We build control cabinets and machine enclosures, and buy in the fittings that lead power cables through their walls.
We want our own plastic M40 cable gland, sealed and complete with whatever holds it in the wall, for unarmoured round cable.

1. Volume: 200,000 a year.
2. Cable: any sheath from 22 to 32 mm, with one stock item and no inserts to choose between.
3. Wall: entry thread M40 x 1.5 to IEC 60423, in a plain hole of 40.2 to 40.5 mm. Walls are 1 to 6 mm thick, flat and smooth for 60 mm around the hole.
4. Room: no more than 55 mm proud of the wall before the cable is clamped, and no more than 15 mm inside it.
5. Sealing: IP68, agreed as 2 m of water for 24 hours, at the wall and at the cable.
6. Grip: hold a steady cable pull of 90 N at any size in the range, tested to IEC 62444.
7. Tools: fitters use 250 mm gland spanners that open to 60 mm, and tighten by feel with up to 50 N. That must not break anything.
8. Fitting: delivered as one assembled unit. The cable must go through without taking it apart.
9. Service: the cable seal can be renewed from outside, with the gland still in the wall.
10. Surroundings: -20 to 80 °C, with oil mist and cutting fluid. Plastics to UL94 V2.
11. Cost: 1.20 euros or less, assembled and packed.

The maker will be a general electrical fittings firm with moulding, machining, presswork, a tool room and assembly benches. It has regular suppliers of rubber goods, castings, springs, plating and fasteners.

The designer's answer:

**What the fitter and the cable ask**

A 50 N pull on a 250 mm spanner is 12.5 N m, so I design both threads for 13 N m. The cable pulls with 90 N. Two metres of water is only 0.02 MPa, so sealing depends on unbroken contact more than on pressure. The hard part is the range: one seal must pass a 32 mm cable freely and still close on 22 mm.

**Closing 10 mm on the cable**

The simplest layout is a thick rubber bush squashed endwise by the cap. A ring 40.9 mm outside, 32.5 mm inside and 19.5 mm high holds 9,440 mm³ of rubber. To fill the space between a 41 mm bore and a 22 mm cable, it must shorten to about 10 mm. At that strain 70 Shore A rubber needs about 6 MPa, or 2.9 kN over its 484 mm² section. With a friction of 0.2 at thread and face, 13 N m gives only about 1.5 kN.

A plain seal with a separate screwed clamp above it would grip well. The clamp needs some 12 mm more height, which takes the gland from 46 to 58 mm proud of the wall. The limit is 55 mm.

I choose a ring of fingers around the rubber, bent inward by a ramp in the cap. The fingers could be a loose cage, and that would fit. But it is a sixth piece with its own mould and 200,000 extra handlings a year, so the cost aim puts the fingers on the body.

**Fingers that bend and do not jam**

There are 20 fingers, 16.5 mm long, about 1.2 mm thick at the root and 1.45 mm where the cap bears. With the cap fully down its throat holds their backs 5.4 mm further in, 12.7 mm above the root. The root strain is 1.5 × 1.18 × 5.4 / 12.7² = 6%. That calls for a tough plastic. Polycarbonate may crack in oil, and polypropylene is soft at 80 °C. PA6 takes the oil and can be bought to V2. Handbooks allow it about 6% for one short bend when conditioned in moisture, but only 4% when dry, so the bend has no margin. The bodies must be conditioned before assembly, and longer fingers worked out to lower the strain; 9 mm of height is free. The fingers will keep some set, so the cap must hold the seal, not their spring.

The tips move in about 6.6 mm, which takes 2π × 6.6 / 20 = 2.1 mm from each slot. The slots widen from 1 mm at a round bottom to 2.2 mm at the tip. They are skewed 25 degrees, so they measure 2.4 mm around the ring and stay about 0.3 mm open.

**The rubber ring and its seat**

The sleeve is a plain NBR ring, chosen for the oil. Its 32.5 mm bore is the narrowest point of the passage; the body and cap open to 33 mm. With the cap down, the fingers leave about 30 mm for the rubber. Its 484 mm² section then closes the bore to √(30² − 616) = 17 mm, or nearer 19 mm as some rubber flows lengthwise. Both are below 22 mm.

Water can get in through the cap thread and slots, so the sleeve must also seal below them. It stands on an unbroken ring in the neck, 3.5 mm under the slots. The fingers press it down there with an estimated 430 N on a 22 mm cable.

**A cap with a solid stop**

The ramp stands at 52 degrees to the axis and ends in a throat rounded to 2 mm, which slides down the fingers' backs on thin cable. The sleeve ends 0.5 mm below the finger tips, so the ramp meets nylon and not rubber.

The cap thread is trapezoidal, 48 x 3. A 1.5 mm pitch would need over five turns for the 8 mm of travel; this needs 2.7. Its lead angle of 1.2 degrees still locks itself. After 8 mm the cap's rim lands on the flange, which takes any further torque.

A 32 mm cable stops the cap after about 3 mm, with 2.4 turns engaged. If the thread alone resisted 13 N m, the axial force would be 13,000 / (23 × 0.23) = 2,460 N. Over 2.4 turns of 226 mm² each, that is 4.5 MPa of shear, which is low for conditioned PA6, with 20 MPa or more at yield.

The layers from cable to cap add up to a hexagon of 53 mm across flats, inside the 60 mm spanner limit.

**Through the wall**

The shank must carry the squeezed gasket (1.6 mm), a 6 mm wall and a 6.5 mm locknut: 14.1 mm in all. I make it 15 mm. A 20 mm shank would reach 17.4 mm inside a 1 mm wall, over the limit; this one reaches 12.4 mm. The locknut keeps four turns on the thickest wall. By the same sum its thread takes 13,000 / (19.5 × 0.24) = 2,780 N, or 5.1 MPa over four turns of 136 mm².

The gasket has two beads on each face, 44 and 46.5 mm across. They lie outside the largest hole and inside an unbroken 49 mm land on the flange. Flange and locknut are both 50 mm across flats, so one spanner size serves them.

**Five mouldings**

At 200,000 a year all three nylon pieces are injection moulded.

- Body: two side slides part across the flange's corners and form both outside threads and the backs of the fingers. Axial cores form the bore, the seat and the slots, which widen toward the pull. Pockets keep the thick neck and flange corners from sinking, and stay outside both sealing faces.
- Cap and locknut: each has a thread core that unscrews. The cap's grip grooves run along the pull.
- Sleeve and gasket: compression moulded, with partings away from the sealing faces.

No piece needs machining or a coating, and there are no standard bought parts. The rubber pieces can come from a rubber supplier.

**Putting it together**

Stand the body with its fingers up and drop in the sleeve, either way up. Screw on the cap until its ramp is just clear of the finger tips. Turn the gland over, stretch the gasket over the shank and run on the locknut, flat face first. It ships like this, open for the cable.

**Check against the brief**

1. Volume: met by moulding every piece.
2. Cable 22 to 32 mm: the 32.5 mm passage is met. Closing on 22 mm is worked out, to be tested.
3. Wall: met. The 40 mm shank passes a 40.2 mm hole, and there is room for 6.9 mm of wall.
4. Room: met, with 46 mm outside and 12.4 mm inside at most.
5. IP68: to be tested.
6. Pull of 90 N: to be tested. The estimate is 145 N on a 22 mm cable, and over 100 N after relaxation at the worst tolerances.
7. Tools: the hexagons are met, at 50 and 53 mm. The thread stresses from 13 N m are low, but the finger strain must come down; the whole gland is then to be tested.
8. Fitting: met. The cap holds by only 1.4 turns as delivered, but carries no load then.
9. Service: to be tested. The cap comes off, the cable is drawn and the sleeve lifts out, but fingers that have taken a set may pinch the new one.
10. Surroundings: PA6 and NBR suit them; V2 and the temperature range are to be tested.
11. Cost: not costed; moulding, rubber, assembly and packing must be priced against the 1.20 euros before release. Fingers on the body, five pieces, cored walls and no machining or coating serve it.

Three weak spots stay open. The fingers take a set after full tightening; the longer ones must still let a new sleeve in. On thick cable only the rubber stops the cap, so what 13 N m then does to the fingers must be worked out. And the body's mould has six slender cores, 1.5 mm thick and 14.5 mm long, that need good cooling.

design.py (build123d, millimetres) builds the pieces and their assembly, and ends with product, the parts list, where each made piece names the folder of its shop programs.

FILE: design.py
"""Nylon cable gland M40 x 1.5, IP68, for cable of 22 to 32 mm."""
from math import cos, radians, sin, tan

from build123d import *


NYLON = "PA6"
RUBBER = "rubber NBR"  # 70 Shore A
DRAFT, POCKET_DRAFT = 0.5, 1
LEAD_ANGLE, MOUTH_W = 30, 0.4  # countersink of the inside threads, to this much past their root

# Flange and locknut take the same spanner
HEX_AF, HEX_AC = 50, 54.5
CORNER_R = 1.5  # blend between a flat and its blunted corner

# Entry thread: gland M40 x 1.5 to IEC 60423, for a wall hole of 40.2 to 40.5
ENTRY_D, ENTRY_PITCH, ENTRY_CHAMFER = 40, 1.5, 0.8

# Cap thread: trapezoidal 48 x 3, right-handed; its lead angle of 1.2 degrees locks itself.
# One helix runs up the whole neck; under the cap, and in the cap, it is drawn plain at its major diameter
THREAD_D, THREAD_MINOR_D, THREAD_PITCH, THREAD_FLANK = 48, 45, 3, 15
CREST_D, CREST_W, RIDGE_H = 47.6, 0.9, 1.8  # play in the cap: 0.2 over the crest, 0.3 between the flanks
RIDGE_LIFT, RIDGE_START, RIDGE_TURNS = 1.2, 45, 3  # it starts at this height over the flange, and at this angle
RUNOUT_L, RUNOUT_ANGLE = 5, 25

# Body; z = 0 is the end of the shank
SHANK_L, FLANGE_H, FLANGE_R = 15, 8, 0.4
LAND_D = 49  # the flange's underside is unbroken from the shank out to here, for the gasket
CORNER_POCKET_W, CORNER_POCKET_ARC, CORNER_POCKET_DEPTH = 1.1, 18, 4.5  # coring outside that land
CORNER_POCKET_D = LAND_D + CORNER_POCKET_W
NECK_D, NECK_L = 44.5, 13  # the crests of the cap clear the neck by 0.25
BORE_D, SEAT_BORE_D = 33.7, 33  # smooth tapered bore
SEAT_DEPTH, SEAT_R = 3, 0.3  # unbroken ring inside the neck, on which the sleeve stands and seals
NECK_POCKET_D, NECK_POCKET_W, NECK_POCKET_ARC, NECK_POCKET_DEPTH = 39.4, 1.5, 50, 14.5  # coring outside that ring
CROWN_D, CROWN_BORE_D, COLLAR_H, FINGER_L = 43.4, 41, 0.5, 16.5  # sizes under the cap
NOSE_D, NOSE_L, TIP_D, TIP_R = 44.2, 2, 42.9, 0.4  # the fingers are thickest where the cap bears, then taper
FINGERS = 20
SLOT_R, SLOT_TIP_W, SLOT_SKEW = 0.5, 2.2, -25  # round-bottomed, and still open at the cap's stop
NECK_Z = SHANK_L + FLANGE_H
CROWN_Z = NECK_Z + NECK_L
SEAT_Z = CROWN_Z - SEAT_DEPTH
ROOT_R, ROOT_Z = (CROWN_D + CROWN_BORE_D) / 4, CROWN_Z + COLLAR_H
TIP_Z = ROOT_Z + FINGER_L
NOSE_Z = TIP_Z - NOSE_L

# Cap; z = 0 is its open end
CAP_AF, CAP_AC, CAP_H, CAP_HEX_H = 53, 58.5, 28, 19
RIM_D, RIM_H = 52.4, 0.5  # round face under the hexagon that lands on the flange
CAP_DRAFT, SHOULDER_ANGLE = 0.6, 38
DOME_D, DOME_R, DOME_Z = 51.5, 9.5, RIM_H + CAP_HEX_H
OPENING_D, LIP_H = 33, 2
GROOVES, GROOVE_PITCH, GROOVE_W, GROOVE_DEPTH, GROOVE_DRAFT = 22, 1, 0.4, 0.2, 0.9  # on four flats
CAP_THREAD_L, RAMP_D, RAMP_ANGLE, RAMP_R = 14, 44.8, 52, 2
THROAT_R = 2  # blend from ramp to opening, which bears on the backs of the fingers on thin cable

# Sleeve: a plain ring, either way up, that passes a 32 mm cable even when moulded 0.4 small; z = 0 is on the seat
SLEEVE_D, SLEEVE_BORE_D, SLEEVE_H, SLEEVE_R = 40.9, 32.5, 19.5, 0.5  # it ends under the finger tips

# Gasket; z = 0 is its middle plane
GASKET_D, GASKET_T, GASKET_SQUEEZE = 54, 1.7, 0.6
GASKET_BORE_D = 39  # stretched over the entry thread, whose crests hold it
BEAD_DS, BEAD_R, BEAD_H = (44, 46.5), 0.5, 0.25  # sealing beads, on the land

# Locknut; z = 0 is its coned side
NUT_H, NUT_CONE_D, NUT_CONE_ANGLE = 6.5, 49.5, 30
NUT_POCKET_D, NUT_POCKET_W, NUT_POCKET_ARC, NUT_POCKET_DEPTH = 45.6, 1.4, 36, 3.5  # coring in the coned side
DIMPLE_D, DIMPLE_CIRCLE_D = 1.6, 49
DIMPLES, DIMPLE_DEPTH = 3, 1  # at every other corner

# As sold, the ramp stands just clear of the finger tips and the locknut is at the end of the shank.
BODY_TURN, CAP_TURN, NUT_TURN = 173, 74, 136
CAP_Z = 31
GASKET_Z = SHANK_L - BEAD_H - GASKET_T / 2  # level and against the flange, where it works
# On a 32 mm cable the cap is tight after 3 mm, with over two turns engaged. On a 22 mm cable its throat slides on down
# the fingers' backs until it lands on the flange, at about 9 N m; without a cable the sleeve's bore is then 19.
# Fully tightened, the fingers are strained 5 to 7% and keep some set; the cap, not their spring, holds the seal.
CAP_TRAVEL, FINGER_BEND = CAP_Z - NECK_Z, 23.5
NUT_TRAVEL = SHANK_L - 2 * BEAD_H - GASKET_T - NUT_H + GASKET_SQUEEZE


def slope(angle):
    return tan(radians(angle))


def hexagon(across_flats, across_corners):
    """Spanner hexagon with blunted corners, two of them on the x axis."""
    with BuildSketch() as outline:
        RegularPolygon(across_flats / 2, 6, major_radius=False)
        with Locations(Rot(Z=30)):
            Circle(across_corners / 2, mode=Mode.INTERSECT)
        fillet(outline.vertices(), CORNER_R)
    return outline.sketch


def pockets(circle_d, width, arc):
    """Six curved pockets against sink, one at each corner of a hexagon."""
    with BuildLine() as middle:
        CenterArc((0, 0), circle_d / 2, -arc / 2, arc)
    with BuildSketch() as outline:
        with PolarLocations(0, 6):
            SlotArc(middle.edge(), width)
    return outline.sketch


def mouth(thread_d):
    """Lead-in of an inside thread that starts at z = 0."""
    with BuildPart() as cone:
        Cone(thread_d / 2 + MOUTH_W, thread_d / 2, MOUTH_W * slope(LEAD_ANGLE), align=(Align.CENTER, Align.CENTER, Align.MIN))
    return cone.part


def slot():
    """The gap between two fingers, along the x axis; z = 0 is its round bottom."""
    with BuildPart() as gap:
        with BuildSketch(Plane.YZ):
            Polygon((-SLOT_R, SLOT_R), (SLOT_R, SLOT_R), (SLOT_TIP_W / 2, FINGER_L), (-SLOT_TIP_W / 2, FINGER_L), align=None)
            with Locations((0, SLOT_R)):
                Circle(SLOT_R)
        extrude(amount=NOSE_D - CROWN_BORE_D, both=True)
    return gap.part


def thread_ridge():
    """The bare turns of the cap thread, and the run-out with which they start from the neck."""
    with BuildSketch(Plane.XZ) as section:
        with Locations(((CREST_D - RIDGE_H) / 2, 0)):
            Trapezoid(CREST_W + 2 * RIDGE_H * slope(THREAD_FLANK), RIDGE_H, 90 - THREAD_FLANK, rotation=-90)
    with BuildLine() as path:
        Helix(THREAD_PITCH, THREAD_PITCH / 4, CREST_D / 2)
    quarter = sweep(section.sketch, path.line, is_frenet=True)
    runout = extrude(section.sketch, RUNOUT_L, (-sin(radians(RUNOUT_ANGLE)), -cos(radians(RUNOUT_ANGLE)), 0))
    start = Pos(Z=NECK_Z + RIDGE_LIFT) * Rot(Z=RIDGE_START)
    quarters = [start * Pos(Z=i * THREAD_PITCH / 4) * Rot(Z=90 * i) * quarter for i in range(4 * RIDGE_TURNS)]
    return [start * runout, *quarters]


def make_body():
    ridge, one_slot = thread_ridge(), slot()
    flank_h = (THREAD_D - NECK_D) / 2 * slope(THREAD_FLANK)
    flare = (TIP_Z - SEAT_Z) * slope(DRAFT)
    with BuildPart() as body:
        # flange, cored out under its corners
        with BuildSketch(Plane.XY.offset(SHANK_L)):
            add(hexagon(HEX_AF, HEX_AC))
        extrude(amount=FLANGE_H)
        fillet(body.edges().group_by(Axis.Z)[-1], FLANGE_R)
        with BuildSketch(Plane.XY.offset(SHANK_L)):
            add(pockets(CORNER_POCKET_D, CORNER_POCKET_W, CORNER_POCKET_ARC))
        extrude(amount=CORNER_POCKET_DEPTH, taper=POCKET_DRAFT, mode=Mode.SUBTRACT)
        # shank
        with BuildSketch():
            Circle(ENTRY_D / 2)
        extrude(amount=SHANK_L)
        chamfer(body.edges().sort_by(Axis.Z)[0], ENTRY_CHAMFER)
        # neck with the cap thread and its lead-in, and the crown
        with BuildSketch(Plane.XZ) as outside:
            Polygon((0, NECK_Z), (NECK_D / 2, NECK_Z), (NECK_D / 2, CAP_Z - flank_h), (THREAD_D / 2, CAP_Z),
                    (THREAD_D / 2, CROWN_Z - flank_h), (NECK_D / 2, CROWN_Z), (CROWN_D / 2, CROWN_Z),
                    (NOSE_D / 2, NOSE_Z), (TIP_D / 2, TIP_Z), (0, TIP_Z), align=None)
            fillet(outside.vertices().sort_by_distance((TIP_D / 2, TIP_Z))[0], TIP_R)
        revolve(axis=Axis.Z)
        add(ridge)
        # bore, seat and the coring of the neck
        with BuildSketch(Plane.XZ) as hollow:
            Polygon((0, 0), (BORE_D / 2, 0), (SEAT_BORE_D / 2, SEAT_Z), (CROWN_BORE_D / 2, SEAT_Z),
                    (CROWN_BORE_D / 2 + flare, TIP_Z), (0, TIP_Z), align=None)
            fillet(hollow.vertices().sort_by_distance((SEAT_BORE_D / 2, SEAT_Z))[0], SEAT_R)
        revolve(axis=Axis.Z, mode=Mode.SUBTRACT)
        with BuildSketch(Plane.XY.offset(SEAT_Z)):
            add(pockets(NECK_POCKET_D, NECK_POCKET_W, NECK_POCKET_ARC))
        extrude(amount=-NECK_POCKET_DEPTH, taper=DRAFT, mode=Mode.SUBTRACT)
        # fingers
        with Locations((0, 0, ROOT_Z)), PolarLocations(ROOT_R, FINGERS, 180 / FINGERS):
            add(one_slot, rotation=(0, 0, SLOT_SKEW), mode=Mode.SUBTRACT)
    return body.part


def make_cap():
    lead_in = mouth(THREAD_D)
    ramp_top = CAP_H - LIP_H
    ramp_foot = ramp_top - (RAMP_D - OPENING_D) / 2 / slope(RAMP_ANGLE)
    shoulder_w = CAP_AC - DOME_D
    with BuildPart() as cap:
        # hexagon with grip grooves; two opposite flats are plain
        with BuildSketch(Plane.XY.offset(RIM_H)):
            add(hexagon(CAP_AF, CAP_AC))
        extrude(amount=CAP_HEX_H, taper=CAP_DRAFT)
        with BuildSketch(Plane.XY.offset(RIM_H), mode=Mode.PRIVATE) as row:
            with Locations((0, -CAP_AF / 2)), GridLocations(GROOVE_PITCH, 0, GROOVES, 1):
                Polygon((-GROOVE_W, -GROOVE_DEPTH), (GROOVE_W, -GROOVE_DEPTH), (0, GROOVE_DEPTH), align=None)
        grooves = extrude(row.sketch, CAP_H, (0, slope(GROOVE_DRAFT), 1), mode=Mode.PRIVATE)
        with PolarLocations(0, 2), PolarLocations(0, 2, 60, 120):
            add(grooves, mode=Mode.SUBTRACT)
        # rim
        with BuildSketch():
            Circle(RIM_D / 2)
        extrude(amount=RIM_H)
        # coned shoulder
        with BuildSketch(Plane.XZ):
            with Locations((DOME_D / 2, DOME_Z)):
                Polygon((0, 0), (shoulder_w, -shoulder_w * slope(SHOULDER_ANGLE)), (shoulder_w, 0), align=None)
        revolve(axis=Axis.Z, mode=Mode.SUBTRACT)
        # dome
        with BuildSketch(Plane.XZ):
            with BuildLine():
                arc = RadiusArc((OPENING_D / 2, CAP_H), (DOME_D / 2, DOME_Z), DOME_R)
                Polyline(arc @ 1, (0, DOME_Z), (0, CAP_H), arc @ 0)
            make_face()
        revolve(axis=Axis.Z)
        # thread, ramp, throat and opening
        with BuildSketch(Plane.XZ) as hollow:
            Polygon((0, 0), (THREAD_D / 2, 0), (THREAD_D / 2, CAP_THREAD_L), (THREAD_MINOR_D / 2, CAP_THREAD_L),
                    (RAMP_D / 2, ramp_foot), (OPENING_D / 2, ramp_top), (OPENING_D / 2, CAP_H), (0, CAP_H), align=None)
            fillet(hollow.vertices().sort_by_distance((RAMP_D / 2, ramp_foot))[0], RAMP_R)
            fillet(hollow.vertices().sort_by_distance((OPENING_D / 2, ramp_top))[0], THROAT_R)
        revolve(axis=Axis.Z, mode=Mode.SUBTRACT)
        add(lead_in, mode=Mode.SUBTRACT)
    return cap.part


def make_sleeve():
    with BuildPart() as sleeve:
        with BuildSketch():
            Circle(SLEEVE_D / 2)
            Circle(SLEEVE_BORE_D / 2, mode=Mode.SUBTRACT)
        extrude(amount=SLEEVE_H)
        fillet(sleeve.edges().filter_by(GeomType.CIRCLE), SLEEVE_R)
    return sleeve.part


def make_gasket():
    bead_z = GASKET_T / 2 + BEAD_H - BEAD_R
    with BuildPart() as gasket:
        Cylinder(GASKET_D / 2, GASKET_T)
        Hole(GASKET_BORE_D / 2)
        with Locations((0, 0, bead_z), (0, 0, -bead_z)):
            for d in BEAD_DS:
                Torus(d / 2, BEAD_R)
    return gasket.part


def make_locknut():
    lead_in = mouth(ENTRY_D)
    cone_w = HEX_AC - NUT_CONE_D
    with BuildPart() as nut:
        # hexagon, drafted away from its bearing face and coned underneath
        with BuildSketch(Plane.XY.offset(NUT_H)):
            add(hexagon(HEX_AF, HEX_AC))
        extrude(amount=-NUT_H, taper=DRAFT)
        with BuildSketch(Plane.XZ):
            with Locations((NUT_CONE_D / 2, 0)):
                Polygon((0, 0), (cone_w, 0), (cone_w, cone_w * slope(NUT_CONE_ANGLE)), align=None)
        revolve(axis=Axis.Z, mode=Mode.SUBTRACT)
        # coring, thread and dimples
        with BuildSketch():
            add(pockets(NUT_POCKET_D, NUT_POCKET_W, NUT_POCKET_ARC))
        extrude(amount=NUT_POCKET_DEPTH, taper=POCKET_DRAFT, mode=Mode.SUBTRACT)
        Hole(ENTRY_D / 2)
        with Locations(Pos(), Pos(Z=NUT_H) * Rot(X=180)):
            add(lead_in, mode=Mode.SUBTRACT)
        with Locations((0, 0, NUT_H)), PolarLocations(DIMPLE_CIRCLE_D / 2, DIMPLES):
            Hole(DIMPLE_D / 2, DIMPLE_DEPTH)
    return nut.part


def thread(male, d, pitch, z0, z1):
    return {"male": male, "d": d, "pitch": pitch, "from": [0, 0, z0], "to": [0, 0, z1]}


BODY_THREADS = [thread(True, ENTRY_D, ENTRY_PITCH, 0, SHANK_L), thread(True, THREAD_D, THREAD_PITCH, CROWN_Z, CAP_Z)]
CAP_THREADS = [thread(False, THREAD_D, THREAD_PITCH, 0, CAP_THREAD_L)]
NUT_THREADS = [thread(False, ENTRY_D, ENTRY_PITCH, NUT_H, 0)]


def limb(name, copy, box, place):
    """What lies in the box leans toward the axis, about a hinge level with the finger roots."""
    root = Pos(Z=ROOT_Z) * Rot(Z=BODY_TURN) * place
    return {"name": name, "of": copy, "box": box, "at": root.position, "axis": -root.y_axis.direction, "range": [0, FINGER_BEND]}


def finger_limbs(body):
    fingers, air = split(body, Plane.XY.offset(ROOT_Z + SLOT_R)).solids(), 0.02
    for i, place in enumerate(PolarLocations(ROOT_R, FINGERS), 1):
        box = fingers.sort_by(Axis((0, 0, 0), place.position))[-1].bounding_box()
        yield limb(f"finger {i}", "Body-1", [box.min + (-air, -air, air - SLOT_R), box.max + (air, air, air)], place)


def sleeve_limbs(sectors=8, lap=0.02):
    half = (SLEEVE_D + SLEEVE_BORE_D) / 4 * sin(radians(180 / sectors))
    spans = {-1: (-SLEEVE_D, -half), 0: (-half - lap, half + lap), 1: (half, SLEEVE_D)}
    for i, place in enumerate(PolarLocations(SLEEVE_D / 2, sectors), 1):
        way = place.x_axis.direction
        corners = zip(spans[round(way.X)], spans[round(way.Y)], (ROOT_Z - SEAT_Z, TIP_Z - SEAT_Z))
        yield limb(f"sleeve wall sector {i}", "Sleeve-1", [Vector(corner) for corner in corners], place)


if __name__ == "__main__":
    body = make_body()
    assembly = Compound(children=[
        Location((0, 0, 0), (0, 0, BODY_TURN)) * body,  # Body-1
        Location((0, 0, SEAT_Z), (0, 0, BODY_TURN)) * make_sleeve(),  # Sleeve-1
        Location((0, 0, CAP_Z), (0, 0, CAP_TURN)) * make_cap(),  # Cap-1
        Location((0, 0, GASKET_Z)) * make_gasket(),  # Gasket-1
        Location((0, 0, 0), (0, 0, NUT_TURN)) * make_locknut(),  # Locknut-1
    ])

    fingers, walls = list(finger_limbs(body)), list(sleeve_limbs())
    pushes = [[finger["name"], "Cap-1"] for finger in fingers]
    pushes += [[wall["name"], fingers[i * FINGERS // len(walls)]["name"]] for i, wall in enumerate(walls)]
    cap_shut, cap_off = -360 * CAP_TRAVEL / THREAD_PITCH, 360 * (CROWN_Z - CAP_Z) / THREAD_PITCH
    nut_off, nut_home = -360 * NUT_H / ENTRY_PITCH, 360 * NUT_TRAVEL / ENTRY_PITCH
    product = {
        "name": "Nylon cable gland M40 x 1.5",
        "yearly": 200000,
        "pieces": {
            "Body": {"folder": "body", "material": NYLON, "finish": "light grey plastic", "threads": BODY_THREADS},
            "Sleeve": {"folder": "sleeve", "material": RUBBER, "finish": "black rubber"},
            "Cap": {"folder": "cap", "material": NYLON, "finish": "light grey plastic", "threads": CAP_THREADS},
            "Gasket": {"folder": "gasket", "material": RUBBER, "finish": "black rubber"},
            "Locknut": {"folder": "locknut", "material": NYLON, "finish": "light grey plastic", "threads": NUT_THREADS},
        },
        "bodies": {"body": ["Body-1", "Sleeve-1", "Gasket-1"], "cap": ["Cap-1"], "locknut": ["Locknut-1"]},
        # The sleeve stands on its seat, snug in the crown; the gasket is only stretched over the shank
        "joins": [["Sleeve-1", "Body-1", "rests"], ["Gasket-1", "Body-1", "press"]],
        "joints": [
            {"name": "cap", "type": "screw", "on": "body", "moves": "cap", "at": [0, 0, CAP_Z], "axis": [0, 0, 1],
             "pitch": THREAD_PITCH, "range": [cap_shut, cap_off], "comes_out": True},
            {"name": "locknut", "type": "screw", "on": "body", "moves": "locknut", "at": [0, 0, 0], "axis": [0, 0, 1],
             "pitch": ENTRY_PITCH, "range": [nut_off, nut_home], "comes_out": True, "lifted": True},
        ],
        # A thick cable stops the cap sooner; on the thinnest, or with none, the flange takes the rest of the torque.
        # In use a wall of up to 6 mm lies between gasket and locknut.
        "stops": [{"joint": "cap", "at": cap_shut, "between": ["Cap-1", "Body-1"]},
                  {"joint": "locknut", "at": nut_home, "between": ["Locknut-1", "Gasket-1"]}],
        "limbs": fingers + walls,
        "followers": [{"joint": pair[0], "between": pair, "toward": -1} for pair in pushes],
        "order": [
            {"put": ["Body-1"]},
            {"put": ["Sleeve-1"], "from": [0, 0, 1], "travel": TIP_Z - SEAT_Z},
            {"put": ["Cap-1"], "from": [0, 0, 1], "travel": CAP_H},
            {"put": ["Gasket-1"], "from": [0, 0, -1], "travel": NECK_Z},
            {"put": ["Locknut-1"], "from": [0, 0, -1], "travel": SHANK_L},
        ],
        "show": [{"move": {"locknut": nut_home}, "seconds": 1.5}, {"move": {"cap": cap_off}, "seconds": 1},
                 {"move": {"cap": cap_shut}, "seconds": 2.5}, {"move": {"cap": 0, "locknut": 0}, "seconds": 1.5}],
        "spec": {
            "mates": [["Body-1", "gland M40", [0, 0, SHANK_L], [0, 0, 1]], ["Locknut-1", "M40x1.5"]],
            "ip": 68,
            "swap": {"pull": [0, 0, 1], "grip": "Body-1", "release": "locknut", "live": False, "tools": True},
            "loads": [{"joint": "cap", "newton_metres": 13}, {"joint": "locknut", "newton_metres": 13},
                      {"on": "Sleeve-1", "newtons": 90, "way": [0, 0, 1], "at": [0, 0, SEAT_Z + SLEEVE_H]}],
        },
    }
